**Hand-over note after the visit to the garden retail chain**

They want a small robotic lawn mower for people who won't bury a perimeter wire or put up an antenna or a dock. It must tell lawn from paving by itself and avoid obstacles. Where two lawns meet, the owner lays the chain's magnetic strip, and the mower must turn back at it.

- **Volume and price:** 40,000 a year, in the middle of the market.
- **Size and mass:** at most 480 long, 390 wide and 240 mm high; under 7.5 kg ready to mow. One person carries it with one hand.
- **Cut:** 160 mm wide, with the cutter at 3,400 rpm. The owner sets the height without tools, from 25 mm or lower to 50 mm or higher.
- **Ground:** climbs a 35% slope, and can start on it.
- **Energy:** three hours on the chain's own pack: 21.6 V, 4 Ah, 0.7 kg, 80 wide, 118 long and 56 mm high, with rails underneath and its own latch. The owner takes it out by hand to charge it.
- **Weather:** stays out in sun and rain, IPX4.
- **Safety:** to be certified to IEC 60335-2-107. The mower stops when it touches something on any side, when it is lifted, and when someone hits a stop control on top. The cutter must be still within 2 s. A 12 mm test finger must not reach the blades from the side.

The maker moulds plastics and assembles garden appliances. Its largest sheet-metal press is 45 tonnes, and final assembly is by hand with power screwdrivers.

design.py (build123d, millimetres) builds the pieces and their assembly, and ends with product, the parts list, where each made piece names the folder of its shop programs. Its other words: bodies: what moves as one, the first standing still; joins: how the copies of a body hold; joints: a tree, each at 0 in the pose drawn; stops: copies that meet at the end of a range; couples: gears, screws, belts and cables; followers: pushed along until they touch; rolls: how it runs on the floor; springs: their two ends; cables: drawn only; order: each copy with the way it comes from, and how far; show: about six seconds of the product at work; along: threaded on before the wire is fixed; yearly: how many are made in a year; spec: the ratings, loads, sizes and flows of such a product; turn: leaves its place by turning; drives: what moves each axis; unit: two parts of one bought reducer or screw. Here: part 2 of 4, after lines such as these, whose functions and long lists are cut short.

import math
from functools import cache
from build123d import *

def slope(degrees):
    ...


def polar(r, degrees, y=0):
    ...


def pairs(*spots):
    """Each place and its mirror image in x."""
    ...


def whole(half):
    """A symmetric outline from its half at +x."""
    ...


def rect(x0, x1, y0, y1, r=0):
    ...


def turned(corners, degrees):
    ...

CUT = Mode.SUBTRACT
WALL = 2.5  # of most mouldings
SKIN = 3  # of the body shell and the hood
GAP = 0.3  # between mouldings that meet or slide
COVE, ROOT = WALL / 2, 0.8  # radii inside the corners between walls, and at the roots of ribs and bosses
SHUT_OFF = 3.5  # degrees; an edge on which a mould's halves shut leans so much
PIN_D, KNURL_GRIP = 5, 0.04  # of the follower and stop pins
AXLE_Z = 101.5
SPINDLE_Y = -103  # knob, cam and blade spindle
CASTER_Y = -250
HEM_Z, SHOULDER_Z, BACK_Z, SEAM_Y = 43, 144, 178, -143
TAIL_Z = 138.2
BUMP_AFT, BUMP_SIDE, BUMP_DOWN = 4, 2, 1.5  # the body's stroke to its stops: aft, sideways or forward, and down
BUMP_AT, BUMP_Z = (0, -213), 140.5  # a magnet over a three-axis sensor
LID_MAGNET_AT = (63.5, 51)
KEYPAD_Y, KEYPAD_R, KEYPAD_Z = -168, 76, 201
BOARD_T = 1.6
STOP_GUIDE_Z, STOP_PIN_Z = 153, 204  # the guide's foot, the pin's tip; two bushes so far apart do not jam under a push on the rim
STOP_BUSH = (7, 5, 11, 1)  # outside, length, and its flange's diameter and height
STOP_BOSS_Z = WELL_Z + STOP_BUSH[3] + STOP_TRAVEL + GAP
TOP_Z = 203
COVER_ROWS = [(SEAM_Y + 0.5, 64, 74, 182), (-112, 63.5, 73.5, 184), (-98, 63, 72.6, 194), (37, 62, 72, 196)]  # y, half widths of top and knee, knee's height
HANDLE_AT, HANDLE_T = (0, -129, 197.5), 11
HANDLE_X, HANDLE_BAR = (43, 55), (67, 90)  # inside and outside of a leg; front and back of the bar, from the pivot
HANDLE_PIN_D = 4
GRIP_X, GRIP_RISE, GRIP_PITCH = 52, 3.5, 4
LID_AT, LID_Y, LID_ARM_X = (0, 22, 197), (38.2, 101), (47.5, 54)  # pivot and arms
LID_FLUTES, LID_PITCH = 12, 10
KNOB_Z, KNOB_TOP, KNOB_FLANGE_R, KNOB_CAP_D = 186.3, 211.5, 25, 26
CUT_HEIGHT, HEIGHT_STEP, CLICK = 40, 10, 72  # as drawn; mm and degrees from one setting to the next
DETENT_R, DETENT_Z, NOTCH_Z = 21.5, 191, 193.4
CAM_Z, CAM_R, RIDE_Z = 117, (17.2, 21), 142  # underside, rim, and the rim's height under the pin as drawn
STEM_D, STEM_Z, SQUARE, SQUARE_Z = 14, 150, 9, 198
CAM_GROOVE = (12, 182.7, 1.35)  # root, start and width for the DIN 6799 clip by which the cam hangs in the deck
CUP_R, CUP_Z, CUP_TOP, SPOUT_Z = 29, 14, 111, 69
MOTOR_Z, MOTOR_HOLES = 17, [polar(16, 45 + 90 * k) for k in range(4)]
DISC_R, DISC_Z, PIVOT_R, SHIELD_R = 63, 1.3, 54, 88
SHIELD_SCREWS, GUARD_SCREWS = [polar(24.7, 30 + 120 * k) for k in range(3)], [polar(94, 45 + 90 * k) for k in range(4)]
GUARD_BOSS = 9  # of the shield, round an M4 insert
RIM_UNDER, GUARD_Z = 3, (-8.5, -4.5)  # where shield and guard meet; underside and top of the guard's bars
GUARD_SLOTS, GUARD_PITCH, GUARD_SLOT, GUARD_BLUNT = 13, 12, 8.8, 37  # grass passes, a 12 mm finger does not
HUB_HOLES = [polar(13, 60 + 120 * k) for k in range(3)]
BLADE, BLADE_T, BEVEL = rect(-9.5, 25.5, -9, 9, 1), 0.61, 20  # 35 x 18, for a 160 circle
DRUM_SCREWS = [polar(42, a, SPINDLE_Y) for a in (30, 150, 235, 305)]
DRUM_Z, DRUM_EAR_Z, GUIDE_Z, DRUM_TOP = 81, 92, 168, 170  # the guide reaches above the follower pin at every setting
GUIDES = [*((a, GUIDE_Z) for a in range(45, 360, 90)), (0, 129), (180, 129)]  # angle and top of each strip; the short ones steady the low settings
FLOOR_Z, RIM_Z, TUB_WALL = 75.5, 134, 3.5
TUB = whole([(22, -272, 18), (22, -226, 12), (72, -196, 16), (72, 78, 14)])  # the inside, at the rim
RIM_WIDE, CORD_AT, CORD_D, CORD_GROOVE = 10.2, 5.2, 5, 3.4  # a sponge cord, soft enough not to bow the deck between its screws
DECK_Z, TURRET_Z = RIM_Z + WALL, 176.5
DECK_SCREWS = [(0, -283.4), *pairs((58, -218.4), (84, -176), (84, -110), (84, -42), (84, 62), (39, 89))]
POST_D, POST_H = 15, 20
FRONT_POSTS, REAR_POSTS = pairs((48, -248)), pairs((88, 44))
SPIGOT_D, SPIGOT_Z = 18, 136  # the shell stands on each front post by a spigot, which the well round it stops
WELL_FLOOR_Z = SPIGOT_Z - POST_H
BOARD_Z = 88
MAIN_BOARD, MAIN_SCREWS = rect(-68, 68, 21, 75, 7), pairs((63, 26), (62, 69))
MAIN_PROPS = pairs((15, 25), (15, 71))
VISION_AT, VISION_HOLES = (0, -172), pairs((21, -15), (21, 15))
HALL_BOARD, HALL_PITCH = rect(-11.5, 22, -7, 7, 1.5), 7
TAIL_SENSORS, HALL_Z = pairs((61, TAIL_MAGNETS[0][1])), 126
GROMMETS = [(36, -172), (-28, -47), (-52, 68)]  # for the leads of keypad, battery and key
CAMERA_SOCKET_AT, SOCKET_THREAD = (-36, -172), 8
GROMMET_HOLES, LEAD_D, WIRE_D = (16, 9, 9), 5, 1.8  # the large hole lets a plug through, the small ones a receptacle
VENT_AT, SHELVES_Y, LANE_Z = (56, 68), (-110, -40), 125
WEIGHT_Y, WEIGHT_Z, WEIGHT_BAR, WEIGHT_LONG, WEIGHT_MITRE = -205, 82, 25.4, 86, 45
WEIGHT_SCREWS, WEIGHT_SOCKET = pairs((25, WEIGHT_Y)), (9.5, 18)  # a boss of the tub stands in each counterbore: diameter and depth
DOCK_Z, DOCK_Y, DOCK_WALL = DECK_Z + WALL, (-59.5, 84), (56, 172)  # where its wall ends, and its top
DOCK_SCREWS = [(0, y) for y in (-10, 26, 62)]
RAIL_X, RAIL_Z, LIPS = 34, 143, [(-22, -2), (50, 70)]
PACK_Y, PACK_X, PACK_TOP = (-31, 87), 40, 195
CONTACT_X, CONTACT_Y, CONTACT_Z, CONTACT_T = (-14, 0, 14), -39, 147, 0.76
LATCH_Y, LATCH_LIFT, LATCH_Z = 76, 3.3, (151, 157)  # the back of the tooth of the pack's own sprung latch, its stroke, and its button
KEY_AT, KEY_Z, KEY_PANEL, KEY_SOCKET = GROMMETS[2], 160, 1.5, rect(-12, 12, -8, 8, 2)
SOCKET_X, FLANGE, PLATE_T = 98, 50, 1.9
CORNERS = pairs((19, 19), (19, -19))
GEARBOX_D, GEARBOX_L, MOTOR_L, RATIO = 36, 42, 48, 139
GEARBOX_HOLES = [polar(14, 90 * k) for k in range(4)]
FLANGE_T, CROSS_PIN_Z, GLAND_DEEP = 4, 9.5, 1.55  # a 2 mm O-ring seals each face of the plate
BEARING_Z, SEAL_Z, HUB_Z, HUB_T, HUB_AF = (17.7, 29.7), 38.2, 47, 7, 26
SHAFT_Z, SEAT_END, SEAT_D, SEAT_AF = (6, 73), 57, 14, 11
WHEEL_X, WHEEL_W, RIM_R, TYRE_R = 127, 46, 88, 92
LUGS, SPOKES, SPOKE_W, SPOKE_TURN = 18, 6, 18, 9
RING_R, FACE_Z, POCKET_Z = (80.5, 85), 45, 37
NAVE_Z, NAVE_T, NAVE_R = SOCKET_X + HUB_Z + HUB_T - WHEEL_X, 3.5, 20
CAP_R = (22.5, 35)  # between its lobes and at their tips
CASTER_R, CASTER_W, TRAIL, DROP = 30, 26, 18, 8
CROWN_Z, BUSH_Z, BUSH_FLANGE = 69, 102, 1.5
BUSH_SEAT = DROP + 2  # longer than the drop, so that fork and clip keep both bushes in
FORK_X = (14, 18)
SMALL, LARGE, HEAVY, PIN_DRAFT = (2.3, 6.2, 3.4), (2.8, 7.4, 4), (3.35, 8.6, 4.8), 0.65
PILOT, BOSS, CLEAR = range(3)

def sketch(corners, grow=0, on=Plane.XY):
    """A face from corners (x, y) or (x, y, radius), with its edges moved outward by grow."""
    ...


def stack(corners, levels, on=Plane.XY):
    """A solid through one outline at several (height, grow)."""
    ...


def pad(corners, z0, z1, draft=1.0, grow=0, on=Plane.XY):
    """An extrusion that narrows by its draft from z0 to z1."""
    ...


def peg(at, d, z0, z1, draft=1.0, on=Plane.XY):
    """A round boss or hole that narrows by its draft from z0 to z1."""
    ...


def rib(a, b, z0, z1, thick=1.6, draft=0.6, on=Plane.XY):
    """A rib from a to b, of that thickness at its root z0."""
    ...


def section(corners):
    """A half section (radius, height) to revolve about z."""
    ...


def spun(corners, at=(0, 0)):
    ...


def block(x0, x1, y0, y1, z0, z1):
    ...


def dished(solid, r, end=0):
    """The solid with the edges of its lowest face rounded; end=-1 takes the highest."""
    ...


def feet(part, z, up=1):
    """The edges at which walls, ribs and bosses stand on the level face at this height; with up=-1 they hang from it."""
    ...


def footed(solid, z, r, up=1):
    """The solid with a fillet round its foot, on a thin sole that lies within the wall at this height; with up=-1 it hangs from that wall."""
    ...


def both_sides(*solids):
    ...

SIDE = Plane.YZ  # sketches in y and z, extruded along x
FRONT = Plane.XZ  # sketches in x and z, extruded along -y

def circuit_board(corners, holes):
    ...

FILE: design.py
def make_handle_grip():
    z, (front, back) = HANDLE_T / 2, HANDLE_BAR
    with BuildPart() as p:
        add(pad(rect(-GRIP_X, GRIP_X, front + 0.3, back - 0.3, 2), z, z + GRIP_RISE, 5))
        chamfer(p.faces().sort_by(Axis.Z)[-1].edges(), 0.8)
        add([rib((x, front + 2), (x, back - 2), z + GRIP_RISE, z + GRIP_RISE - 0.5, 1.1, 20) for x in range(-48, 49, GRIP_PITCH)], mode=CUT)
    return p.part


def lid_form(inset):
    plan = lambda x, y, z: sketch([(-x, 0), (x, 0), (x, y, 19), (-x, y, 19)], -inset, Plane.XY.offset(z)).outer_wire()
    form = Solid.make_loft([plan(73, LID_Y[1] + 1, TAIL_Z + GAP), plan(72, LID_Y[1] - 4, TOP_Z - inset)], ruled=True)
    return form.fillet(13 - inset, form.faces().sort_by(Axis.Z)[-1].edges().filter_by(lambda e: e.center().Y > 10))


LID_RELIEF = [(-5, 130), (67, 130), (63, BACK_Z), (LID_Y[0], BACK_Z), (LID_Y[0], 210), (-5, 210)]


FLUTE_FLOOR = [(20, 150), (LID_Y[1] + 0.5, 150), (LID_Y[1] - 4.55, TOP_Z - 0.5, 12.5), (20, TOP_Z - 0.5)]  # the flutes run over the rear edge and fade down the back
LID_LIP = whole([(27, LID_Y[1] - 0.5), (22, LID_Y[1] + 4, 4)])  # for a finger


def neck_stop(z):
    """The y of the face by which a swan neck stops under the cover's rear edge when the lid is raised."""
    reach, under = COVER_ROWS[-1][0] - LID_AT[1], TOP_Z - WALL - LID_AT[2]
    return LID_AT[1] + under + (LID_AT[2] - reach - z) * slope(SHUT_OFF)


# The hollow of a swan neck, up to the lid's roof; the mould parts along it
NECK_BIGHT = [(neck_stop(180), 180, 1), (LID_Y[0] - 1, 184.5, 7), (LID_Y[0], TOP_Z - WALL)]


def lid_mouth():
    """Bevels inside the flanks' front edges, on which the mould shuts"""
    return pad(rect(-69.5, 69.5, 0, 45), 192, 170, -SHUT_OFF)


def neck_slab():
    return stack(rect(*LID_ARM_X, 10, 50), [(170, -0.35), (LID_AT[2], 0), (TOP_Z, -0.1)])


def make_battery_lid():
    _, y, z = LID_AT
    under = [(LID_Y[0] + 7, TOP_Z - 1), (LID_Y[0] + 6.5, z - 11, 13), (y + 10, z - 23.8, 7), (y - 3, z - 23.8, 3), (y - 3.3, z + 3.1, 2.9)]
    neck = [(LID_Y[0], TOP_Z - 1), *under, (neck_stop(z + 3.1), z + 3.1, 2.9), *NECK_BIGHT]
    with BuildPart() as room:
        add([lid_form(WALL), lid_mouth()])
        add(peg(LID_MAGNET_AT, 9.6, BACK_Z, TOP_Z, -0.6), mode=CUT)
    with BuildPart() as p:
        add(lid_form(0))
        add([room.part, pad(LID_RELIEF, -80, 80, 0, on=SIDE)], mode=CUT)
        flutes = [LID_PITCH * (k - (LID_FLUTES - 1) / 2) for k in range(LID_FLUTES)]
        add([block(x - 0.7, x + 0.7, 30, 110, 160, TOP_Z + 1).cut(stack(FLUTE_FLOOR, [(x - 0.8, 0.7), (x, 0), (x + 0.8, 0.7)], SIDE)) for x in flutes], mode=CUT)
        # One more lies on each shoulder; those on the flanks would lock it in the mould and are left off
        add(both_sides(rib((flutes[-1] + LID_PITCH, 34), (flutes[-1] + LID_PITCH, 80), TOP_Z - 0.4, TOP_Z - 2.1, 2.3, 30)), mode=CUT)
        add(pad(LID_LIP, TAIL_Z + GAP, TAIL_Z + GAP + WALL))
        # Swan necks with stub pivots, and the magnet's seat
        add(both_sides(pad(neck, 40, 60, 0, on=SIDE) & neck_slab(), peg((y, z), 5, LID_ARM_X[0] + 1, 61, 0, SIDE)))
        add([peg(LID_MAGNET_AT, 6.1, BACK_Z, BACK_Z + 3, 0), peg(LID_MAGNET_AT, 5, BACK_Z, TOP_Z - 4, 0.6)], mode=CUT)
    return p.part


def sector(r0, r1, a0, a1, z0, z1):
    face = section([(r0, z0), (r1, z0), (r1 - 0.2, z1), (r0 + 0.2, z1)])
    return Solid.revolve(face.rotate(Axis.Z, a0), a1 - a0, Axis.Z)


KNOB_HOOK = [(x, SQUARE_Z + z) for x, z in ((11.2, WALL), (11.3, -2.2), (12.1, -2.2), (13.15, -0.55), (13.15, -0.15), (12.3, -0.15), (12.3, WALL))]


def knob_lug(low):
    """The rib inside the knob that meets the deck's stop."""
    return rib((0, -14), (0, -DETENT_R + 1), KNOB_TOP - WALL, low, 2.4)


def make_height_knob():
    flange, cap = KEYPAD_Z + 0.5, KNOB_CAP_D / 2
    with BuildPart() as p:
        add(pad([(*polar(25, 22.5 + 45 * k), 13) for k in range(8)], flange, KNOB_TOP, 8))
        chamfer(p.faces().sort_by(Axis.Z)[-1].edges(), 1.5)
        revolve(section([(0, DETENT_Z), (DETENT_R + 1.4, DETENT_Z), (DETENT_R + 1.6, flange - 2.5), (KNOB_FLANGE_R, flange - 2.5), (KNOB_FLANGE_R - 0.4, flange), (0, flange)]), Axis.Z)
        # Hub, detent notches and stop lug
        revolve(section([(0, DETENT_Z), (DETENT_R - 1.4, DETENT_Z), (DETENT_R - 2.6, KNOB_TOP - WALL), (cap + 2.4, KNOB_TOP - WALL), (cap + 2, SQUARE_Z), (0, SQUARE_Z)]), Axis.Z, mode=CUT)
        add([peg((0, 0), 16.4, SQUARE_Z, KNOB_Z), knob_lug(DETENT_Z)])
        add([peg((0, 0), KNOB_CAP_D, KNOB_TOP, SQUARE_Z + WALL, 0.6), peg((0, 0), LARGE[CLEAR], SQUARE_Z, KNOB_TOP, 0), pad(cam_key(), KNOB_Z, SQUARE_Z, 0.6, 0.1)], mode=CUT)
        add(both_sides(pad(rect(10.5, 12.7, -2.2, 2.2), SQUARE_Z, SQUARE_Z + WALL, 0)), mode=CUT)
        add(pad(rect(-1.5, 1.5, cap - 1, cap + 0.6), KNOB_TOP, SQUARE_Z + 5), mode=CUT)  # takes the cap's gate vestige, and a blade to lift the cap
        notch = pad([(-3.4, NOTCH_Z - 3.4), (3.4, NOTCH_Z - 3.4), (0, NOTCH_Z)], DETENT_R - 3.2, DETENT_R + 2.2, 0, on=FRONT)
        add([notch.rotate(Axis.Z, a) for a in range(0, 360, CLICK)] + [rib((0, -cap - 1.5), (0, -cap - 6), KNOB_TOP, KNOB_TOP - 0.5, 1.2, 10)], mode=CUT)
    return p.part


def cam_key():
    """The square that drives the cam; one cut corner lets the knob go on one way only."""
    h = SQUARE / 2
    return [(-h, -h, 1), (h, -h, 1), (h, h - 2.5), (h - 2.5, h), (-h, h, 1)]


def make_knob_cap():
    r, low = KNOB_CAP_D / 2, SQUARE_Z + WALL
    crown = [(0, KNOB_TOP + 0.3), (r - 1.2, KNOB_TOP + 0.3), (r - 0.4, KNOB_TOP - 0.6), (r - 0.2, low + 4)]
    with BuildPart() as p:
        revolve(section([*crown, (r - 0.45, low), (r - 1.8, low), (r - 2, KNOB_TOP - 1.7, 1), (0, KNOB_TOP - 1.7)]), Axis.Z)
        # Two hooks, slit free of the skirt, reach through the knob's floor
        add(both_sides(*(rib((9, y), (r + 1, y), low, low + 4, 1.2) for y in (-2.7, 2.7))), mode=CUT)
        add(both_sides(pad(KNOB_HOOK, -2, 2, 0, on=FRONT)))
    return p.part


# ---------------------------------------------------------------- wheels


def hexagon(across, r=0):
    return [(*polar(across / math.sqrt(3), 60 * k), r) for k in range(6)]


def spoke_pocket(grow):
    """The room between two spokes, about +x."""
    apex, side = SPOKE_W / 2 / math.sin(math.pi / SPOKES), RING_R[0] - 3
    wedge = stack([(apex, 0, 9), (*Vector(apex, 0) + Vector(*polar(110, -30)),)[:2], (*Vector(apex, 0) + Vector(*polar(110, 30)),)[:2]], [(POCKET_Z - grow, grow - 2), (FACE_Z + 1, grow + 0.3)])
    return wedge & spun([(0, 20), (side + grow - 5, 20), (side + grow + 1, 50), (0, 50)])


def cap_slots():
    return [rect(NAVE_R - 3.6, NAVE_R - 0.4, -4, 4), rect(-NAVE_R + 0.4, -NAVE_R + 3.6, -4, 4)]


def make_wheel():
    (r0, r1), between = RING_R, range(30, 360, 360 // SPOKES)
    with BuildPart() as room:
        revolve(section([(0, 0), (RIM_R - 2.4, 0), (RIM_R - 3.2, FACE_Z - 4), (r0 - 2, FACE_Z - 4), (r0 - 3, FACE_Z - 2.8), (0, FACE_Z - 2.8)]), Axis.Z)
        add([spoke_pocket(WALL).rotate(Axis.Z, a) for a in between], mode=CUT)
        # Nave, hexagon socket and ribs
        add([peg((0, 0), 2 * NAVE_R + 4.6, NAVE_Z, FACE_Z, -0.6), pad(hexagon(HUB_AF, 2), NAVE_Z, NAVE_Z - HUB_T + 0.5, 0.6, 2.8).rotate(Axis.Z, 30)], mode=CUT)
        add([pad([(NAVE_R, FACE_Z), (NAVE_R, NAVE_Z + 1), (RIM_R - 1, 8), (RIM_R - 1, FACE_Z)], -1, 1, 0, on=FRONT).rotate(Axis.Z, a) & drafted_blade(a) for a in between], mode=CUT)
    with BuildPart() as p:
        revolve(section([(0, 0), (RIM_R + 0.5, 0), (RIM_R, WHEEL_W), (r1 + 0.5, WHEEL_W), (r1 + 0.5, FACE_Z - 1.5), (r0 - 0.1, FACE_Z - 1.5), (r0 - 0.1, FACE_Z), (0, FACE_Z)]), Axis.Z)
        add([room.part, *(spoke_pocket(0).rotate(Axis.Z, a) for a in between), peg((0, 0), 2 * NAVE_R + 0.3, FACE_Z, NAVE_Z + NAVE_T, 0.6)], mode=CUT)
        add([pad(hexagon(HUB_AF, 2), NAVE_Z - HUB_T, NAVE_Z, 0.6, 0.15).rotate(Axis.Z, 30), peg((0, 0), SEAT_D + GAP, NAVE_Z, FACE_Z, 0)], mode=CUT)
        add([pad(slot, NAVE_Z, NAVE_Z + NAVE_T, 0) for slot in cap_slots()], mode=CUT)
    return p.part


def drafted_blade(angle):
    return rib((0, 0), polar(RIM_R, angle), FACE_Z, 0, 1.9)


def make_tyre():
    """Two staggered rows of lugs."""
    middle, half = WHEEL_W / 2, 180 / LUGS
    lug = [(TYRE_R - 2, -6), (TYRE_R + 3, -3), (AXLE_Z, -1.5, 0.6), (AXLE_Z, 1.5, 0.6), (TYRE_R + 3, 3), (TYRE_R - 2, 6)]
    with BuildPart() as p:
        revolve(section([(0, 0), (TYRE_R - 0.5, 0), (TYRE_R, middle), (TYRE_R - 0.5, WHEEL_W - 1), (TYRE_R - 1.5, WHEEL_W), (0, WHEEL_W)]), Axis.Z)
        add([pad(lug, middle, end, 0.8).rotate(Axis.Z, half * (2 * k + row) - SPOKE_TURN) for k in range(LUGS) for row, end in enumerate((1, WHEEL_W - 1))])
        revolve(section([(0, 0), (RIM_R + 0.5, 0), (RIM_R, WHEEL_W), (0, WHEEL_W)]), Axis.Z, mode=CUT)
    return p.part


def make_wheel_ring():
    r0, r1 = RING_R
    with BuildPart() as p:
        revolve(section([(r0, FACE_Z - 1.5), (r1, FACE_Z - 1.5), (r1 - 0.1, WHEEL_W + 0.5, 0.8), (r0 + 0.1, WHEEL_W + 0.5, 0.8)]), Axis.Z)
    return p.part


CAP_HOOK = [(NAVE_R + x, z) for x, z in ((-2.5, FACE_Z), (-2.1, NAVE_Z - 3), (-1, NAVE_Z - 3), (0.3, NAVE_Z - 0.7), (0.3, NAVE_Z - 0.1), (-0.5, NAVE_Z - 0.1), (-0.5, FACE_Z))]


def make_hub_cap():
    valley, tip = CAP_R
    lobes = [c for a in range(0, 360, 360 // SPOKES) for c in turned([(tip, -5, 1.5), (tip, 5, 1.5), (*polar(valley, 30), 10)], a)]
    with BuildPart() as p:
        add(stack(lobes, [(FACE_Z, 0), (FACE_Z + 1, -0.02), (FACE_Z + 3, -0.5)]))
        add(both_sides(pad(CAP_HOOK, -3.7, 3.7, 0, on=FRONT)))
    return p.part


# ---------------------------------------------------------------- chassis

AXLE = Plane((SOCKET_X, 0, AXLE_Z), x_dir=(0, 1, 0), z_dir=(1, 0, 0))  # the left socket's face
TUB_FLOOR, TUB_COVE = FLOOR_Z + TUB_WALL, TUB_WALL / 2
HALL_PLACES = [Pos(*at, HALL_Z) * Rot(Z=turn) * Rot(X=180) for at, turn in (((0, CASTER_Y), 90), (BUMP_AT, 0), *((at, 90) for at in TAIL_SENSORS))]  # lift, bump, both tail sensors
HALL_HOLES = pairs((HALL_PITCH, 0))
HALL_SCREWS = [place * Pos(*at, BOARD_T) for place in HALL_PLACES for at in HALL_HOLES]
VISION_SCREWS = [(VISION_AT[0] + x, VISION_AT[1] + y) for x, y in VISION_HOLES]


def socket_holes():
    bore = spun([(0, 1), (20.95, 1), (20.9, -GLAND_DEEP), (18.9, -GLAND_DEEP), (18.6, -30), (0, -30)]).moved(AXLE.location)
    return [bore, *(peg(at, HEAVY[PILOT], 1, -22, PIN_DRAFT, AXLE) for at in CORNERS)]


def drive_socket():
    """A tube with a screw boss at each corner, blended into it."""
    with BuildPart() as p:
        with BuildSketch(AXLE.offset(-26)):
            Circle(22.2)
            with Locations(*CORNERS):
                Circle(HEAVY[BOSS] / 2 + 0.2)
            with PolarLocations(22.3, 4, 45):
                Rectangle(3, 3)
            offset(amount=0.9)
            offset(amount=-0.9)
        extrude(amount=26, taper=0.6)
    return p.part


def stroke(at, d):
    """The room in which something of this diameter moves with the body."""
    r = d / 2 + BUMP_SIDE
    return rect(at[0] - r, at[0] + r, at[1] - r, at[1] + d / 2 + BUMP_AFT, r)


def make_tub():
    board_bosses, well_top = [*MAIN_SCREWS, *VISION_SCREWS], SHOULDER_Z - SKIN - BUMP_DOWN
    caster, (x, y), ledge = (0, CASTER_Y), FRONT_POSTS[0], RIM_Z - 5.7
    stand = lambda solid: footed(solid, TUB_FLOOR, ROOT)
    with BuildPart() as p:
        add([dished(pad(TUB, RIM_Z, FLOOR_Z, 1, TUB_WALL), TUB_WALL + TUB_COVE), pad(TUB, RIM_Z, ledge, 1, RIM_WIDE)])
        fillet(feet(p.part, ledge, -1), TUB_COVE)
        add([peg(at, LARGE[BOSS] + 0.4, RIM_Z, RIM_Z - 14) for at in DECK_SCREWS])
        # Outriggers for the front posts, whose wells stop the body
        well = [pad(stroke((x, y), SPIGOT_D), RIM_Z, z, 1, 2.8) for z in (WELL_FLOOR_Z - 3, well_top)]
        add(both_sides(pad(rect(30, x, y - 12, y + 12), RIM_Z, RIM_Z - 3.5), *well, rib((23, y), (x - 12, y), RIM_Z - 3, WELL_FLOOR_Z - 2, 2.4)))
        # Sockets for the drives
        add(both_sides(drive_socket()))
        fillet(p.edges(Select.NEW), ROOT)
        groove = pad(TUB, RIM_Z, RIM_Z - CORD_GROOVE, 2, CORD_AT + 2.8).cut(pad(TUB, RIM_Z - CORD_GROOVE, RIM_Z, 2, CORD_AT - 2.65))
        add([dished(pad(TUB, RIM_Z, TUB_FLOOR), TUB_COVE), pad(TUB, RIM_Z, RIM_Z - 1, 30, 0.4), dished(groove, COVE), *both_sides(*socket_holes())], mode=CUT)
        # The caster's tower, the wiper's seat, and bosses for the drum and the boards
        add([footed(peg(caster, 18.4, TUB_FLOOR, BUSH_Z), TUB_FLOOR, TUB_COVE), *(rib(polar(7, a, CASTER_Y), polar(22.3, a, CASTER_Y), TUB_FLOOR, BUSH_Z - 7, 2.2) for a in (0, 90, 180))])
        add([peg((0, SPINDLE_Y), 71, TUB_FLOOR, DRUM_Z), *(stand(peg(at, LARGE[BOSS] + 0.3, TUB_FLOOR, DRUM_EAR_Z)) for at in DRUM_SCREWS)])
        add([stand(peg(at, d, TUB_FLOOR, BOARD_Z)) for spots, d in ((board_bosses, SMALL[BOSS] + 0.3), (MAIN_PROPS, 3.4)) for at in spots])
        add([stand(rib((-71.3, v), (71.3, v), TUB_FLOOR, TUB_FLOOR + 4, 1.9)) for v in (-146, -52, -24, 48)])
        # The nose weight is drawn down onto two ribs; their bosses locate it
        weight_boss = WEIGHT_Z + WEIGHT_SOCKET[1] - 0.5
        add([stand(peg((u, v), HEAVY[BOSS] + 0.3, TUB_FLOOR, weight_boss).fuse(rib((u, v - 11), (u, v + 11), TUB_FLOOR, WEIGHT_Z, 2.4))) for u, v in WEIGHT_SCREWS])
        add([peg(at, HEAVY[PILOT], weight_boss, TUB_FLOOR, PIN_DRAFT) for at in WEIGHT_SCREWS], mode=CUT)
        # Two shelves with a horn carry the sensor leads along the wall
        add([s for v in SHELVES_Y for s in (rib((44, v), (72.5, v), TUB_FLOOR, LANE_Z - 2.2, 2.2), peg((44, v), 4.4, TUB_FLOOR, RIM_Z - 2, 0.6))])
        add([peg((0, SPINDLE_Y), 2 * CUP_R + 8.8, DRUM_Z, TUB_FLOOR, 0), peg((0, SPINDLE_Y), 2 * CUP_R + 5, FLOOR_Z, DRUM_Z, 0)], mode=CUT)
        low, high = FLOOR_Z + BUSH_SEAT, BUSH_Z - BUSH_SEAT
        add(spun([(0, FLOOR_Z), (5.5, FLOOR_Z), (5.5, low), (5, low), (5.2, high), (5.5, high), (5.5, BUSH_Z), (0, BUSH_Z)], caster), mode=CUT)
        add([peg(at, LARGE[PILOT], RIM_Z, RIM_Z - 12, PIN_DRAFT) for at in DECK_SCREWS] + [peg(at, LARGE[PILOT], DRUM_EAR_Z, TUB_FLOOR, PIN_DRAFT) for at in DRUM_SCREWS], mode=CUT)
        add([peg(at, SMALL[PILOT], BOARD_Z, TUB_FLOOR, PIN_DRAFT) for at in board_bosses] + [dished(pad(stroke(at, SPIGOT_D), well_top, WELL_FLOOR_Z), COVE) for at in FRONT_POSTS], mode=CUT)
        add([peg(at, 5.5, WELL_FLOOR_Z - 3, WELL_FLOOR_Z, 0) for at in FRONT_POSTS] + [peg((u, v + 9.6), 3, WELL_FLOOR_Z - 3, WELL_FLOOR_Z + 1, 0) for u, v in FRONT_POSTS], mode=CUT)
    return p.part


def make_deck():
    turret, ball, roof = (0, SPINDLE_Y), (0, SPINDLE_Y - DETENT_R), TURRET_Z - WALL
    hall_bosses, (x, y), turn = [tuple(s.position)[:2] for s in HALL_SCREWS], REAR_POSTS[0], 2 * CLICK
    with BuildPart() as p:
        add([pad(TUB, RIM_Z, DECK_Z, 1, RIM_WIDE), *(peg(at, LARGE[BOSS] + 0.4, RIM_Z, DECK_Z) for at in DECK_SCREWS)])
        add(pad(TUB, RIM_Z, RIM_Z - 4, 2, -0.4).cut(pad(TUB, RIM_Z - 4, RIM_Z, 2, -2.1)))
        fillet(feet(p.part, RIM_Z, -1), ROOT)
        # A well round each rear post stops the body; a hole drains it
        add(both_sides(pad(rect(78, x + 4, y - 11, y + 13), RIM_Z, DECK_Z), pad(stroke((x, y), POST_D), RIM_Z, DECK_Z + POST_H + 1, 0.6, 2.4)))
        add(both_sides(dished(pad(stroke((x, y), POST_D), DECK_Z + POST_H + 1, DECK_Z, 0.6), COVE), peg((x + 3, y + 9), 2.5, RIM_Z, DECK_Z + COVE, 0)), mode=CUT)
        # The turret over the cutter; its kerb sheds rain forward, away from the battery
        add([footed(peg(turret, 83, DECK_Z, TURRET_Z, 2), DECK_Z, COVE), sector(38, 40, 0, 180, TURRET_Z, TURRET_Z + 3).translate((0, SPINDLE_Y, 0))])
        add([footed(rib((39, 0), (70, 0), DECK_Z, DECK_Z + 3, 1.8), DECK_Z, ROOT).rotate(Axis.Z, a).translate((0, SPINDLE_Y, 0)) for a in (0, 180, 220, 270, 320)])
        add(dished(peg(turret, 78.2, RIM_Z, roof, 2), COVE, -1), mode=CUT)
        # The cam's bearing, the detent's well and the knob's stop
        add(footed(peg(turret, 19.6, roof, STEM_Z + GAP, 0.6), roof, COVE, -1))
        add([footed(boss, TURRET_Z, COVE) for boss in (peg(turret, 19.4, TURRET_Z, CAM_GROOVE[1], 0.6), peg(ball, 10.8, TURRET_Z, DETENT_Z - 0.7))])
        stop = sector(15, 17.6, turn - 90, 270 - turn, TURRET_Z, DETENT_Z + 5).cut(*(knob_lug(TURRET_Z).rotate(Axis.Z, a) for a in (turn, -turn)))
        add(stop.translate((0, SPINDLE_Y, 0)))
        bosses = [peg(at, SMALL[BOSS] + 0.3, RIM_Z, HALL_Z) for at in hall_bosses] + [peg(at, LARGE[BOSS] + 0.3, RIM_Z, RIM_Z - 10.5) for at in DOCK_SCREWS]
        add([footed(boss, RIM_Z, ROOT, -1) for boss in bosses])
        add([peg(turret, STEM_D + 0.5, STEM_Z, KNOB_Z, 0.6), peg(turret, STEM_D + 2.4, STEM_Z, STEM_Z + 2.3, 0), peg(ball, 6.5, DETENT_Z, TURRET_Z, 0.6)], mode=CUT)
        holes = [(DECK_SCREWS, LARGE[CLEAR]), (REAR_POSTS, 5.5), ([VENT_AT], 10), ([CAMERA_SOCKET_AT], SOCKET_THREAD + 0.2), *(([at], d) for at, d in zip(GROMMETS, GROMMET_HOLES))]
        add([peg(at, d, RIM_Z, DECK_Z, 0) for spots, d in holes for at in spots], mode=CUT)
        add([peg(at, SMALL[PILOT], HALL_Z, RIM_Z + 0.8, PIN_DRAFT) for at in hall_bosses] + [peg(at, LARGE[PILOT], DECK_Z, RIM_Z - 8.8, PIN_DRAFT) for at in DOCK_SCREWS], mode=CUT)
    return p.part

def make_nose_weight():
    """Its mitred ends follow the tub's nose."""
    half, end, top = WEIGHT_BAR / 2, WEIGHT_LONG / 2, WEIGHT_Z + WEIGHT_BAR
    run, r, clear, floor = half * slope(WEIGHT_MITRE), WEIGHT_SOCKET[0] / 2, HEAVY[CLEAR] / 2, WEIGHT_Z + WEIGHT_SOCKET[1]
    hole = [(0, WEIGHT_Z), (r, WEIGHT_Z), (r, floor), (clear, floor + (r - clear) * slope(31)), (clear, top), (0, top)]
    with BuildPart() as p:
        extrude(sketch(whole([(end - run, WEIGHT_Y - half), (end + run, WEIGHT_Y + half)]), on=Plane.XY.offset(WEIGHT_Z)), WEIGHT_BAR, dir=(0, 0, 1))
        add([spun(hole, at) for at in WEIGHT_SCREWS], mode=CUT)
    return p.part


def make_main_board():
    return circuit_board(MAIN_BOARD, MAIN_SCREWS)


def make_hall_board():
    return circuit_board(HALL_BOARD, HALL_HOLES)


# ---------------------------------------------------------------- battery dock and safety key


def lip_windows():
    return both_sides(*(pad(rect(RAIL_X - 4.5, RAIL_X + 0.95, y0 - 1, y1 + 1), DECK_Z, RAIL_Z + 0.4, 3) for y0, y1 in LIPS))


def make_battery_dock():
    (y0, y1), (end, top), rail, lip, wall = DOCK_Y, DOCK_WALL, RAIL_X + 0.4, RAIL_Z + 0.4, PACK_X + 0.5
    socket, tower = ([(y + math.copysign(room, y) + KEY_AT[0], x + KEY_AT[1], r) for x, y, r in KEY_SOCKET] for room in (0, 1))
    ledge = [(LATCH_Y + 0.2, DOCK_Z), (y1, DOCK_Z), (y1 - 0.1, DOCK_Z + 0.5), (LATCH_Y + 2.2, RAIL_Z - 0.6), (LATCH_Y + 0.25, RAIL_Z - 0.6)]
    with BuildPart() as p:
        # A wall round its front and sides keeps the water on the deck from pack and contacts
        add(pad(rect(-wall - WALL, wall + WALL, y0, y1, 4), DECK_Z, top, 0.55))
        add([dished(pad(rect(-wall, wall, y0 + WALL, y1 + 10, 1.5), DOCK_Z, top, -0.55), COVE), pad(rect(-50, 50, end, y1 + 10), DOCK_Z, top, -1)], mode=CUT)
        add(both_sides(pad(rect(rail, rail + WALL - 0.1, PACK_Y[0], y1 - 4), DOCK_Z, lip + 3, 0.6)))
        for x, r in ((rail, rail - RAIL_X), (rail + WALL, ROOT)):  # inside, no more than the pack's play
            fillet([e for e in feet(p.part, DOCK_Z).filter_by(Axis.Y) if abs(abs(e.center().X) - x) < 1], r)
        add(lip_windows(), mode=CUT)
        add(both_sides(*(pad(rect(RAIL_X - 3.5, rail + 1, *span), lip, lip + 3, 0) for span in LIPS)))
        add([pad(ledge, x - 1.2, x + 1.2, 0, on=SIDE) for x in (-5, 0, 5)])
        add([pad(rect(x - 2.6, x + 2.6, CONTACT_Y - 6.5, PACK_Y[0], 1), DOCK_Z, CONTACT_Z, 0.6) for x in CONTACT_X] + [pad(tower, DECK_Z, KEY_Z, 0.6, 2.3)])
        add([pad(rect(x - 0.5, x + 0.5, CONTACT_Y - 4.1, CONTACT_Y + 4.1), CONTACT_Z, CONTACT_Z - 6.2, 0) for x in CONTACT_X], mode=CUT)
        add([pad(tower, DECK_Z, KEY_Z - KEY_PANEL, 0.6, 0.4), pad(socket, KEY_Z - KEY_PANEL, KEY_Z, 0, 0.1)], mode=CUT)
        add([peg(at, LARGE[CLEAR], DECK_Z, DOCK_Z, 0) for at in DOCK_SCREWS] + [peg(GROMMETS[1], GROMMET_HOLES[1] + 5, DECK_Z, DOCK_Z + COVE, 0)], mode=CUT)
    return p.part


# A foot in the dock, a blade for the pack, and an IEC 61210 tab of 4.8 x 0.8 with its detent hole; tinned, the strip is 0.78 thick
TAB, TAB_HOLE = [(2.4, 7, 0.4), (2.4, 12.6), (1.6, 13.4), (-1.6, 13.4), (-2.4, 12.6), (-2.4, 7, 0.4)], ((0, 10.2), 1.4)
CONTACT = [(-4, -6, 0.8), (4, -6, 0.8), (4, 0), (22, 0, 2), (22, 7, 2), *TAB, (-6, 7, 0.8), (-6, 0, 0.7), (-4, 0)]
BRIDGE, BRIDGE_T = whole([(7.25, 9, 1), (7.25, -9, 1), (2.05, -9, 1), (2.05, 3, 1)]), 0.61


def make_battery_contact():
    with BuildPart() as p:
        extrude(sketch(CONTACT), CONTACT_T, dir=(0, 0, 1))
        add(peg(*TAB_HOLE, 0, CONTACT_T, 0), mode=CUT)
    return p.part


def make_key_bridge():
    with BuildPart() as p:
        extrude(sketch(BRIDGE), BRIDGE_T, dir=(0, 0, 1))
    return p.part


def make_safety_key():
    grip = whole([(9.5, 0, 1), (9.5, 11, 3), (11, 15, 2), (11, 21, 3)])
    with BuildPart() as p:
        add(stack(grip, [(BRIDGE_T / 2 - 2.1, -0.1), (BRIDGE_T / 2, 0), (BRIDGE_T / 2 + 2.1, -0.1)]))
        add([make_key_bridge(), peg((0, 15.5), 5, -3, 3, 0)], mode=CUT)
    return p.part


# ---------------------------------------------------------------- wheel drive

PLATE = rect(-FLANGE / 2, FLANGE / 2, -FLANGE / 2, FLANGE / 2, 5)
PLATE_HOLES = [((0, 0), 20.1), *((at, 3.4) for at in GEARBOX_HOLES), *((at, HEAVY[CLEAR]) for at in CORNERS)]


def make_motor_plate():
    with BuildPart() as p:
        extrude(sketch(PLATE), PLATE_T, dir=(0, 0, 1))
        add([peg(at, d, 0, PLATE_T, 0) for at, d in PLATE_HOLES], mode=CUT)
    return p.part


def make_bearing_housing():
    (inner, outer), face, end = BEARING_Z, PLATE_T + FLANGE_T, HUB_Z - 1.5
    seat = 13.96  # grips the 28 mm ring of a 6001 bearing
    with BuildPart() as p:
        add(pad(PLATE, GAP, face, 1, 2.1))
        add(stack(PLATE, [(GAP, 0.35), (GAP + 0.4, 0.06), (PLATE_T, 0.04)]), mode=CUT)  # this pocket centres the plate, and so the gearbox
        revolve(section([(0, face), (20.4, face), (18.3, inner - 2), (17.7, end), (0, end)]), Axis.Z)
        add([pad([(15, face), (24, face), (23.6, face + 3), (16, outer + 6)], -1, 1, 0, on=FRONT).rotate(Axis.Z, a) & rib((0, 0), polar(25, a), face, end, 2) for a in range(0, 360, 90)])
        mouth = [(17.4, PLATE_T), (17.2, face), (14.4, inner - 3), (14.3, inner)]
        seats = [(seat, inner + 0.5), (seat, inner + 8), (12.6, inner + 8), (12.7, outer), (seat, outer), (seat, SEAL_Z - 0.7)]
        seal = [(14.4, SEAL_Z), (14.81, SEAL_Z), (14.93, end - 0.5), (15.3, end)]
        revolve(section([(0, PLATE_T), *mouth, *seats, *seal, (0, end)]), Axis.Z, mode=CUT)
        revolve(section([(19.7, PLATE_T), (22.3, PLATE_T), (22.3, PLATE_T + GLAND_DEEP), (19.7, PLATE_T + GLAND_DEEP)]), Axis.Z, mode=CUT)
        add([peg(at, HEAVY[CLEAR], PLATE_T, face, 0.6) for at in CORNERS], mode=CUT)
    return p.part


JOURNAL_D, LAND_D, THREAD_D = 12.005, 16, 10  # 12 k5 for two 6001 bearings
SHOULDER = BEARING_Z[1] + 8
SOCKET_BORE, SLOT = (8.5, 15), (3.3, 12.5)  # for the gearbox's shaft and its cross pin: width, and where each ends
BORE_LEAD, SLOT_LEAD, SEAL_LEAD = 0.3, 0.8, 1.6  # chamfers; the last, of 20 degrees, opens the seal's lip
GROOVES = [(11.5, BEARING_Z[0] - 1.1, 1.1), (11.5, SHOULDER - 1.1, 1.1), (13.2, HUB_Z, 1.1), (7.7, SEAT_END, 2.65)]  # root, start, width: DIN 471, and three reliefs


def shaft_outline():
    """Radius and z of the turned skin from the motor's end, without its grooves."""
    (z0, z1), j, land, seat, m = SHAFT_Z, JOURNAL_D / 2, LAND_D / 2, SEAT_D / 2, THREAD_D / 2
    inner = [(j - 0.5, z0), (j, z0 + 0.5), (j, SHOULDER), (land - 0.4, SHOULDER), (land, SHOULDER + 1), (land, HUB_Z - SEAL_LEAD)]
    return inner, [(land - SEAL_LEAD * slope(20), HUB_Z), (seat, HUB_Z), (seat, SEAT_END - 0.5), (seat - 0.5, SEAT_END), (m, SEAT_END), (m, z1 - 1), (m - 1, z1)]


def make_wheel_shaft():
    (z0, z1), (inner, outer), (d, end), half = SHAFT_Z, shaft_outline(), SOCKET_BORE, SLOT[0] / 2
    with BuildPart() as p:
        revolve(section([(0, end + d / 2 * slope(20)), (d / 2, end), (d / 2, z0 + BORE_LEAD), (d / 2 + BORE_LEAD, z0), *inner, *outer, (0, z1)]), Axis.Z)
        add([spun(rect(root / 2, LAND_D / 2, z, z + wide)) for root, z, wide in GROOVES], mode=CUT)
        add([pad(whole([(half + SLOT_LEAD, z0), (half, z0 + SLOT_LEAD), (half, SLOT[1])]), -7, 7, 0, on=SIDE), *both_sides(block(SEAT_AF / 2, 9, -9, 9, HUB_Z, SEAT_END))], mode=CUT)
    return p.part


def flatted(d, across, z0, z1, sides=2):
    """A round bar with a flat on one or two sides."""
    return peg((0, 0), d, z0, z1, 0) & block(-across / 2 if sides == 2 else -d, across / 2, -d, d, z0, z1)


HUB_BORE = SEAT_D + 0.1, SEAT_AF + 0.1


def make_wheel_hub():
    with BuildPart() as p:
        add(pad(hexagon(HUB_AF, 2), HUB_Z, HUB_Z + HUB_T, 0))
        add(flatted(*HUB_BORE, HUB_Z, HUB_Z + HUB_T), mode=CUT)
    return p.part


# ---------------------------------------------------------------- cutter

PIN_Z = RIDE_Z + 2.75 - CUT_HEIGHT  # the follower pin, above the blades
LUG_D, LUG_END, MOTOR_GLAND = 10, 35.5, 1.15


def ride(angle):
    """The height of the cam's rim, a plain helix of 24 degrees."""
    return RIDE_Z + HEIGHT_STEP * (angle - 270) / CLICK


def make_height_cam():
    (r0, r1), floor, (root, z, wide) = CAM_R, CAM_Z + WALL, CAM_GROOVE
    top, lean = 170, (170 - floor) * slope(0.7)
    rows = [section(rect(r0 - 3, r1 + 1, CAM_Z, ride(a))).rotate(Axis.Z, a) for a in range(120, 427, 6)]
    with BuildPart() as p:
        loft(rows)
        revolve(section([(r0 - 2, floor - 1), (r1, floor - 1), (r1 - lean, top), (r0 + lean, top), (r0, floor, COVE), (r0 - 2, floor)]), Axis.Z, mode=Mode.INTERSECT)
        add(pad([(0, floor), (4, floor), (4, top), (-1, top)], 10, 30, 0, on=FRONT).rotate(Axis.Z, 426 + 90), mode=CUT)  # draft for the rim's high end
        add([peg((0, 0), 2 * r1 + 0.6, CAM_Z, floor), footed(peg((0, 0), 19.8, floor, STEM_Z), floor, COVE), peg((0, 0), STEM_D, STEM_Z, KNOB_Z - 0.2, 0.6), pad(cam_key(), KNOB_Z - 0.2, SQUARE_Z, 0.6)])
        fillet(feet(p.part, STEM_Z), 0.5)
        add([dished(peg((0, 0), 14, CAM_Z, STEM_Z - WALL, 0.6), COVE, -1), dished(peg((0, 0), 8.8, STEM_Z - WALL, KNOB_Z - 2.5, 0.6), COVE, -1), peg((0, 0), LARGE[PILOT], SQUARE_Z, KNOB_Z - 3, PIN_DRAFT)], mode=CUT)
        revolve(section(rect(root / 2, root, z, z + wide)), Axis.Z, mode=CUT)
    return p.part


def guide_strips():
    strip = lambda half, top: pad(rect(16, 40, -half, half), DRUM_Z, top, 3) & peg((0, 0), 2 * CUP_R + 3.5, DRUM_Z, top, 0)
    return [strip(4 + (top - DRUM_Z) * slope(3), top).rotate(Axis.Z, a) for a, top in GUIDES]


def make_guide_drum():
    bore, flange = CUP_R + 0.25, DRUM_Z + WALL
    ears = [(x, y - SPINDLE_Y) for x, y in DRUM_SCREWS]
    with BuildPart() as p:
        add([peg((0, 0), 2 * bore + 8.4, DRUM_Z, DRUM_TOP, 0.6), peg((0, 0), 2 * LUG_END + 3, DRUM_Z, flange)])
        add([peg(at, 13, DRUM_Z, DRUM_EAR_Z + WALL) for at in ears] + [rib((0.72 * x, 0.72 * y), (0.9 * x, 0.9 * y), flange, DRUM_EAR_Z + WALL, 2.2) for x, y in ears])
        add(peg((0, 0), 2 * bore, DRUM_Z, DRUM_TOP, -0.6), mode=CUT)
        # The front slot takes the cam's side push at the pin's own lug; the spout stays clear in the rear one
        add([pad(rect(-LUG_D / 2 - play, LUG_D / 2 + play, *span), flange, DRUM_TOP, -0.6) for play, span in ((0.2, (-40, -20)), (1.2, (20, 40)))], mode=CUT)
        add([peg(at, LARGE[BOSS] + 0.7, DRUM_Z, DRUM_EAR_Z) for at in ears] + [peg(at, LARGE[CLEAR], DRUM_EAR_Z, DRUM_EAR_Z + WALL, 0) for at in ears], mode=CUT)
        # In six strips the bore is drafted the other way, so that it guides the cup high up as well as at its foot
        add(guide_strips())
        add([strip & peg((0, 0), 2 * bore, top, DRUM_Z, -0.6) for strip, (_, top) in zip(guide_strips(), GUIDES)], mode=CUT)
        revolve(section([(0, GUIDE_Z), (bore, GUIDE_Z), (bore + 1.6, DRUM_TOP), (0, DRUM_TOP)]), Axis.Z, mode=CUT)
    return p.part


WIPER_TIP = (CUP_R - 0.4, -3.2)


def make_wiper_ring():
    """The drum squeezes its body by a fifth; its long, thin lip drags so little that the cutter sinks by its weight."""
    high, (r, z) = (DRUM_Z - TUB_FLOOR) / 0.8, WIPER_TIP
    with BuildPart() as p:
        revolve(section([(r, z), (r + 0.85, z - 0.3), (CUP_R + 2.4, 0), (CUP_R + 3.9, 0), (CUP_R + 3.85, high), (CUP_R + 1.5, high), (CUP_R + 1.35, 0)]), Axis.Z)
    return p.part


def cup_room():
    """The inside, with the groove for the O-ring under the motor's face, and less the bosses of the shield's screws."""
    bosses = [peg(at, SMALL[BOSS], MOTOR_Z, MOTOR_Z + 7) for at in SHIELD_SCREWS]
    return peg((0, 0), 2 * (CUP_R - 2.2), CUP_TOP, MOTOR_Z, 0.6).cut(*bosses).fuse(spun(rect(18.9, 20.9, MOTOR_Z - MOTOR_GLAND, MOTOR_Z)))


def shield_pilots():
    return [peg(at, SMALL[PILOT], CUP_Z, MOTOR_Z + 5.2, PIN_DRAFT) for at in SHIELD_SCREWS]


def make_motor_cup():
    with BuildPart() as p:
        add(peg((0, 0), 2 * CUP_R, CUP_Z, CUP_TOP, 0))
        chamfer(p.edges().filter_by(GeomType.CIRCLE).sort_by(Axis.Z)[0], 1)
        # One lug holds the follower pin and keys it in the drum; the motor's leads drop into the other through a slit
        add([peg((0, PIN_Z), LUG_D, CUP_R - 2, LUG_END, 0.6, FRONT), peg((0, SPOUT_Z), LUG_D, 2 - CUP_R, -LUG_END, 0.6, FRONT)])
        add([cup_room(), peg((0, PIN_Z), PIN_D - KNURL_GRIP, 20, LUG_END, 0, FRONT), peg((0, SPOUT_Z), 6.8, -20, -LUG_END, 0, FRONT)], mode=CUT)
        add(pad(rect(-2, 2, SPOUT_Z, CUP_TOP + 1), -20, -LUG_END, -0.6, on=FRONT), mode=CUT)
        add([peg((0, 0), 22.2, CUP_Z, MOTOR_Z, 0), *(peg(at, 4.5, CUP_Z, MOTOR_Z, 0) for at in MOTOR_HOLES), *shield_pilots()], mode=CUT)
    return p.part


def make_blade_shield():
    low, r = CUP_Z - WALL, SHIELD_R
    labyrinth, register = [(31.5, low), (31.7, 6), (33.2, 6), (33.4, low)], [(CUP_R + 1.9, CUP_Z), (CUP_R + 1.8, CUP_Z + 1.2), (CUP_R + 0.2, CUP_Z + 1.2), (CUP_R - 0.9, CUP_Z)]
    with BuildPart() as p:
        revolve(section([(20.5, low), *labyrinth, (r - 5, low, 2), (r - 2.4, RIM_UNDER), (r, RIM_UNDER), (r - 0.05, 5), (r - 3, CUP_Z, 4), *register, (20.5, CUP_Z)]), Axis.Z)
        add([rib(polar(66, a), polar(r - 4, a), low + 0.5, low - 2.5, 1.6) for a in range(0, 360, 30)])
        # Four bosses reach down into the guard's ears
        add([peg(at, GUARD_BOSS, RIM_UNDER, z) for at in GUARD_SCREWS for z in (RIM_UNDER - 1, 12)])
        add([rib((0.915 * x, 0.915 * y), (0.97 * x, 0.97 * y), RIM_UNDER, 9, 3) for x, y in GUARD_SCREWS])
        add([peg(at, SMALL[CLEAR], low, CUP_Z, 0) for at in SHIELD_SCREWS] + [peg(at, 5, RIM_UNDER - 1, 9.5, 0) for at in GUARD_SCREWS], mode=CUT)
    return p.part


def guard_room():
    return spun([(0, GUARD_Z[1]), (SHIELD_R - 3, GUARD_Z[1], 1.5), (SHIELD_R - 2.4, RIM_UNDER), (0, RIM_UNDER)])


def make_blade_guard():
    """A dish of bars under the blades and their disc. They run the way it mows; the guard comes off when the blades are changed."""
    (low, top), r, half = GUARD_Z, SHIELD_R, GUARD_SLOT / 2
    places = [GUARD_PITCH * (k - (GUARD_SLOTS - 1) / 2) for k in range(GUARD_SLOTS)]
    with BuildPart() as slots:
        add([pad(rect(x - half, x + half, -100, 100), 0, low, -0.8) for x in places])
        # The outermost slots open out, so that the rim ends bluntly beside them
        add(both_sides(*(pad(rect(places[-1], r, s * GUARD_BLUNT, s * 60), 0, low, -0.8) for s in (1, -1))))
        add(rib((-r, 0), (r, 0), top, low, 3.2), mode=CUT)
    with BuildPart() as p:
        revolve(section([(0, low), (r + 0.6, low, 4), (r + 0.8, RIM_UNDER), (0, RIM_UNDER)]), Axis.Z)
        add([guard_room(), slots.part], mode=CUT)
        # The ears come after the slots, which would cut into the screws' seats
        add([peg(at, GUARD_BOSS + 3.4, RIM_UNDER, -0.5) for at in GUARD_SCREWS] + [rib((0.93 * x, 0.93 * y), (x, y), RIM_UNDER, 0, 9) for x, y in GUARD_SCREWS])
        add([peg(at, GUARD_BOSS + 0.2, RIM_UNDER, RIM_UNDER - 1) for at in GUARD_SCREWS] + [peg(at, 4.5, -0.5, RIM_UNDER, 0) for at in GUARD_SCREWS], mode=CUT)
    return p.part


PIVOTS = [polar(PIVOT_R, 120 * k) for k in range(3)]
DISC_TOP, DISC_PAD_Z = DISC_Z + WALL, DISC_Z - 1.1
SPINDLE_BORE = (8.06, 6.06)
DISC_HUB = [(16, DISC_Z), (36, DISC_TOP), (16, DISC_TOP + 4.5), (0, CUP_Z - 0.5)]  # each diameter, and the height at which it starts


def make_blade_disc():
    rim = [(DISC_R, DISC_Z), (DISC_R - 0.2, 7), (DISC_R - 2.2, 7), (DISC_R - 2.3, DISC_TOP)]
    labyrinth = [(30.5, DISC_TOP), (30.3, 9), (28.7, 9), (28.5, DISC_TOP)]
    with BuildPart() as p:
        revolve(section([(8.1, DISC_Z), *rim, *labyrinth, (8.1, DISC_TOP)]), Axis.Z)
        add([peg(at, 10.6, DISC_TOP, 10.2) for at in PIVOTS] + [rib(polar(19.5, a), polar(DISC_R - 1.5, a), DISC_TOP, 5.4, 1.8) for a in range(0, 360, 60)])
        add(spun([(8.1, DISC_Z), (8.2, DISC_PAD_Z), (17.5, DISC_PAD_Z), (19, DISC_Z)]))
        add([peg(at, 5, DISC_Z, 8.6, 0) for at in PIVOTS] + [peg(at, 4.5, DISC_PAD_Z, DISC_TOP, 0) for at in HUB_HOLES], mode=CUT)
        add([peg(polar(40, 30 + 120 * k), 8, DISC_Z, DISC_TOP, 0) for k in range(3)], mode=CUT)  # for a locking tool
    return p.part


def make_disc_hub():
    with BuildPart() as p:
        add([peg((0, 0), d, z0, z1, 0) for (d, z0), (_, z1) in zip(DISC_HUB, DISC_HUB[1:])])
        add([flatted(*SPINDLE_BORE, DISC_Z, CUP_Z, sides=1), *(peg(at, 4, DISC_TOP, DISC_HUB[2][1], 0) for at in HUB_HOLES)], mode=CUT)
    return p.part


BLADE_HOLE, BLADE_LAND = 6.4, 0.1


def make_blade():
    run = (BLADE_T - BLADE_LAND) / slope(BEVEL)
    with BuildPart() as p:
        extrude(sketch(BLADE), BLADE_T, dir=(0, 0, 1))
        add(peg((0, 0), BLADE_HOLE, 0, BLADE_T, 0), mode=CUT)
        add([pad([(s * 9, BLADE_LAND), (s * 9, BLADE_T), (s * (9 - run), BLADE_T)], -10, 26, 0, on=SIDE) for s in (1, -1)], mode=CUT)
    return p.part


# An M4 shoulder screw with a DIN 76 relief, head down: radius and height from its tip to its socket
BLADE_SCREW, BLADE_SOCKET = [(2, DISC_Z + 6), (2, DISC_Z + 1.75), (1.45, DISC_Z + 1.75), (1.45, DISC_Z), (3, DISC_Z), (3, 0), (5, 0), (5, -1.6), (4, -2.8)], (3, -1)


def make_blade_screw():
    with BuildPart() as p:
        revolve(section([(0, BLADE_SCREW[0][1]), *BLADE_SCREW, (0, BLADE_SCREW[-1][1])]), Axis.Z)
        add(pad(hexagon(BLADE_SOCKET[0]), BLADE_SCREW[-1][1], BLADE_SOCKET[1], 0), mode=CUT)
    return p.part


# ---------------------------------------------------------------- caster and headed pins

FORK_TOP, STEM_HEAD_Z = FLOOR_Z - BUSH_FLANGE, 63
STEM_GROOVE = BUSH_Z + BUSH_FLANGE + DROP
STEM_TOP, CASTER_STEM_D = STEM_GROOVE + 2.2, 8
AXLE_END, CASTER_AXLE_D = FORK_X[1] + 2.6, 6


def make_caster_fork():
    x0, x1 = FORK_X
    cheek = [(-11, CROWN_Z), (TRAIL - 4, CASTER_R - 8, 6), (TRAIL + 8, CASTER_R - 8, 6), (TRAIL + 10, CROWN_Z)]
    with BuildPart() as p:
        add(pad(rect(-x1, x1, -12, TRAIL + 11), CROWN_Z, 15, 0.6))
        add(pad(cheek, -20, 20, 0, on=SIDE), mode=Mode.INTERSECT)
        add(pad(rect(-x0, x0, -20, 40), 15, CROWN_Z - 3.5, 0.6, 0.2), mode=CUT)
        add([peg((0, 0), 15.6, CROWN_Z, FORK_TOP), peg((0, 0), 15, CROWN_Z - 3.5, STEM_HEAD_Z)])
        add([rib((s * 4, 5), (s * 11, TRAIL + 8), CROWN_Z, CROWN_Z + 4, 2.4) for s in (1, -1)])
        add([peg((0, 0), CASTER_STEM_D - 0.06, STEM_HEAD_Z, FORK_TOP, 0), peg((TRAIL, CASTER_R), CASTER_AXLE_D + 0.1, -20, 20, 0, SIDE)], mode=CUT)
    return p.part


def make_caster_wheel():
    r, w = CASTER_R, CASTER_W / 2
    half = [(3.3, w + 0.6), (5.8, w + 0.6), (6.1, 1.3), (r - 3.6, 1.3), (r - 3.2, w), (r - 0.8, w, 1)]
    with BuildPart() as p:
        revolve(section([*half, (r, 0), *((x, -z, *rest) for x, z, *rest in reversed(half)), (3.13, 0)]), Axis.Z)
        add([rib(polar(5, a), polar(r - 2.5, a), 0, z, 1.8) for a in range(0, 360, 72) for z in (w - 3, 3 - w)])
    return p.part


def pin_outline(d, head, under, tip):
    """Radius and z of a headed pin: its head's diameter and height, the z under the head, and its tip."""
    return [(0, under - head[1]), (head[0] / 2, under - head[1]), (head[0] / 2, under), (d / 2, under), (d / 2, tip - 0.4), (d / 2 - 0.4, tip), (0, tip)]


# Each outline, with the root, start and width of its groove for a DIN 6799 clip
STEM = pin_outline(CASTER_STEM_D, (12, 2.4), STEM_HEAD_Z, STEM_TOP), 7, STEM_GROOVE, 0.95
AXLE_PIN = pin_outline(CASTER_AXLE_D, (10, 2), -FORK_X[1] + 0.3, AXLE_END), 5, FORK_X[1] - 0.2, 0.75


def grooved_pin(outline, root, z, wide):
    with BuildPart() as p:
        revolve(section(outline), Axis.Z)
        revolve(section(rect(root / 2, root, z, z + wide)), Axis.Z, mode=CUT)
    return p.part


def make_caster_stem():
    return grooved_pin(*STEM)


def make_caster_axle():
    return grooved_pin(*AXLE_PIN)


# Each outline, and from where to where it is knurled
HANDLE_PIN = pin_outline(HANDLE_PIN_D, (5.6, 1.2), HANDLE_X[0] - 3.5, HANDLE_X[1] + 3.6), HANDLE_X[0] + 1, HANDLE_X[1] - 1
FOLLOWER_PIN = pin_outline(PIN_D, (7, 1.2), 0, 20), 1, 8
STOP_PIN = pin_outline(PIN_D, (9, 1.5), STOP_GUIDE_Z - STOP_BUSH[3], STOP_PIN_Z), STOP_BOSS_Z + 0.5, STOP_PIN_Z - 0.6


def knurled_pin(outline, *_):
    with BuildPart() as p:
        revolve(section(outline), Axis.Z)
    return p.part


def make_handle_pin():
    return knurled_pin(*HANDLE_PIN)


def make_follower_pin():
    return knurled_pin(*FOLLOWER_PIN)


def make_stop_pin():
    return knurled_pin(*STOP_PIN)


def make_caster_boot():
    """Stretched over the tower, it shuts the stem's bore off from the tub."""
    low, top = BUSH_Z - 6, STEM_TOP + 4
    with BuildPart() as p:
        revolve(section([(9, low), (10.3, low), (9.9, top + 1.4, 2), (0, top + 1.4), (0, top), (8.4, top, 0.8), (8.55, low + 1)]), Axis.Z)
    return p.part


def make_caster_bush():
    end = BUSH_FLANGE + BUSH_SEAT - 0.3
    outside = [(8, 0), (8, BUSH_FLANGE), (5.54, BUSH_FLANGE), (5.54, BUSH_FLANGE + 6), (5.42, end - 0.6), (5.2, end)]
    with BuildPart() as p:
        revolve(section([(4.13, 0), *outside, (4.25, end), (4.13, 6)]), Axis.Z)
    return p.part


# ---------------------------------------------------------------- bought parts


def tube(inside, outside, z0, z1):
    with BuildPart() as p:
        revolve(section([(inside / 2, z0), (outside / 2, z0), (outside / 2, z1), (inside / 2, z1)]), Axis.Z)
    return p.part


def screw(d, length, head, high, tapping=False, socket=0):
    tip = [(0.1 * d, -length), (d / 2, 0.8 * d - length)] if tapping else [(0.38 * d, -length), (d / 2, 0.12 * d - length)]
    crown = [(head / 2, 0.15 * high), (0.42 * head, 0.55 * high), (0.22 * head, high)] if socket else [(head / 2, 0.55 * high), (0.33 * head, high)]
    with BuildPart() as p:
        revolve(section([(0, -length), *tip, (d / 2, 0), (head / 2, 0), *crown, (0, high)]), Axis.Z)
        recess = [pad(hexagon(socket), high, 0.4 * high, 0)] if socket else [rib(polar(-0.27 * head, a), polar(0.27 * head, a), high, 0.4 * high, 0.2 * d, 0) for a in (0, 90)]
        add(recess, mode=CUT)
    return p.part


def tapping_screw(d, length):
    return screw(d, length, round(1.9 * d, 1), round(0.83 * d, 1), tapping=True)


def lock_nut(d, across, high, total):
    with BuildPart() as p:
        add([pad(hexagon(across), 0, high, 0), peg((0, 0), across - 1, high, total, 15)])
        add(peg((0, 0), d, 0, total, 0), mode=CUT)
    return p.part


def clip(groove, outside, thick, mouth):
    with BuildPart() as p:
        add(tube(groove, outside, 0, thick))
        add(pad([(0, -mouth / 2), (outside, -mouth * 0.8), (outside, mouth * 0.8), (0, mouth / 2)], 0, thick, 0), mode=CUT)
    return p.part


def o_ring(bore, cord):
    with BuildPart() as p:
        Torus((bore + cord) / 2, cord / 2)
    return p.part


def make_deck_seal():
    path = sketch(TUB, CORD_AT).outer_wire()
    with BuildPart() as p:
        sweep(Face(Wire.make_circle(CORD_D / 2, Plane(path @ 0, z_dir=path % 0))), path)
    return p.part


def make_wheel_motor():
    back, front = -GEARBOX_L - MOTOR_L, -GEARBOX_L
    with BuildPart() as p:
        room = [(1.65, front), (1.65, front - 5), (9, front - 5), (9, back + 9), (1.65, back + 9), (1.65, back + 3), (0, back + 3)]
        revolve(section([(0, back), (17, back), (18, back + 1), (18, front), *room]), Axis.Z)
    return p.part


def make_wheel_rotor():
    back, front = -GEARBOX_L - MOTOR_L, -GEARBOX_L
    with BuildPart() as p:
        add([peg((0, 0), 3.2, back + 3.1, front + 1, 0), peg((0, 0), 17, back + 11, front - 7, 0), peg((0, 0), 6.5, front + 1, front + 7, 0)])
    return p.part


def make_gearbox():
    r = GEARBOX_D / 2
    with BuildPart() as p:
        revolve(section([(14.5, -GEARBOX_L), (r, -GEARBOX_L), (r, 0), (10, 0), (10, PLATE_T), (4.03, PLATE_T), (4.03, -11), (14.5, -11)]), Axis.Z)
        add([peg(at, 3, 0, -7, 0) for at in GEARBOX_HOLES], mode=CUT)
    return p.part


def make_gearbox_output():
    """Three planet carriers in a row, and the shaft."""
    with BuildPart() as p:
        add([peg((0, 0), 28, z, z + 2.5, 0) for z in (-34.5, -24, -13.55)] + [peg((0, 0), 8, -34.5, CROSS_PIN_Z + 4, 0)])
        add([peg(polar(8.8, 120 * k), 10.5, z - 6.5, z, 0) for z in (-34.5, -24, -13.55) for k in range(3)])
        add(peg((0, CROSS_PIN_Z), 3, -5, 5, 0, SIDE), mode=CUT)
    return p.part


def make_shaft_seal():
    with BuildPart() as p:
        revolve(section([(15, 0), (15, 7), (8, 7), (8, 5.8), (9, 5.5), (9, 2.5), (8, 1.5), (8, 0.8), (10.5, 1), (10.5, 5.5), (13.4, 5.5), (13.4, 0)]), Axis.Z)
    return p.part


BLADE_MOTOR_L = 38


def make_blade_motor():
    z, top = MOTOR_Z, MOTOR_Z + BLADE_MOTOR_L
    with BuildPart() as p:
        revolve(section([(4.03, z - 2), (11, z - 2), (11, z), (21, z), (21, top), (0, top), (0, top - 2), (4.03, top - 2), (4.03, top - 7), (12, top - 7), (12, z + 8), (4.03, z + 8)]), Axis.Z)
        add([peg(at, 4, z, z + 8, 0) for at in MOTOR_HOLES], mode=CUT)
    return p.part


def make_blade_rotor():
    top = MOTOR_Z + BLADE_MOTOR_L
    with BuildPart() as p:
        add([flatted(8, 6, DISC_Z + 0.5, DISC_HUB[-1][1], sides=1), peg((0, 0), 8, DISC_HUB[-1][1], top - 2.1, 0), peg((0, 0), 23, MOTOR_Z + 8.1, top - 7.1, 0)])
        add(peg((0, 0), 4, DISC_Z, CUP_Z, 0), mode=CUT)
    return p.part


def make_shell_post():
    with BuildPart() as p:
        r = POST_D / 2
        revolve(section([(2.5, 0), (r, 0), (r, 2), (r - 1.5, POST_H / 2, 20), (r, POST_H - 2), (r, POST_H), (2.5, POST_H), (2.5, POST_H + 11), (0, POST_H + 11), (0, 9), (2.5, 9)]), Axis.Z)
    return p.part
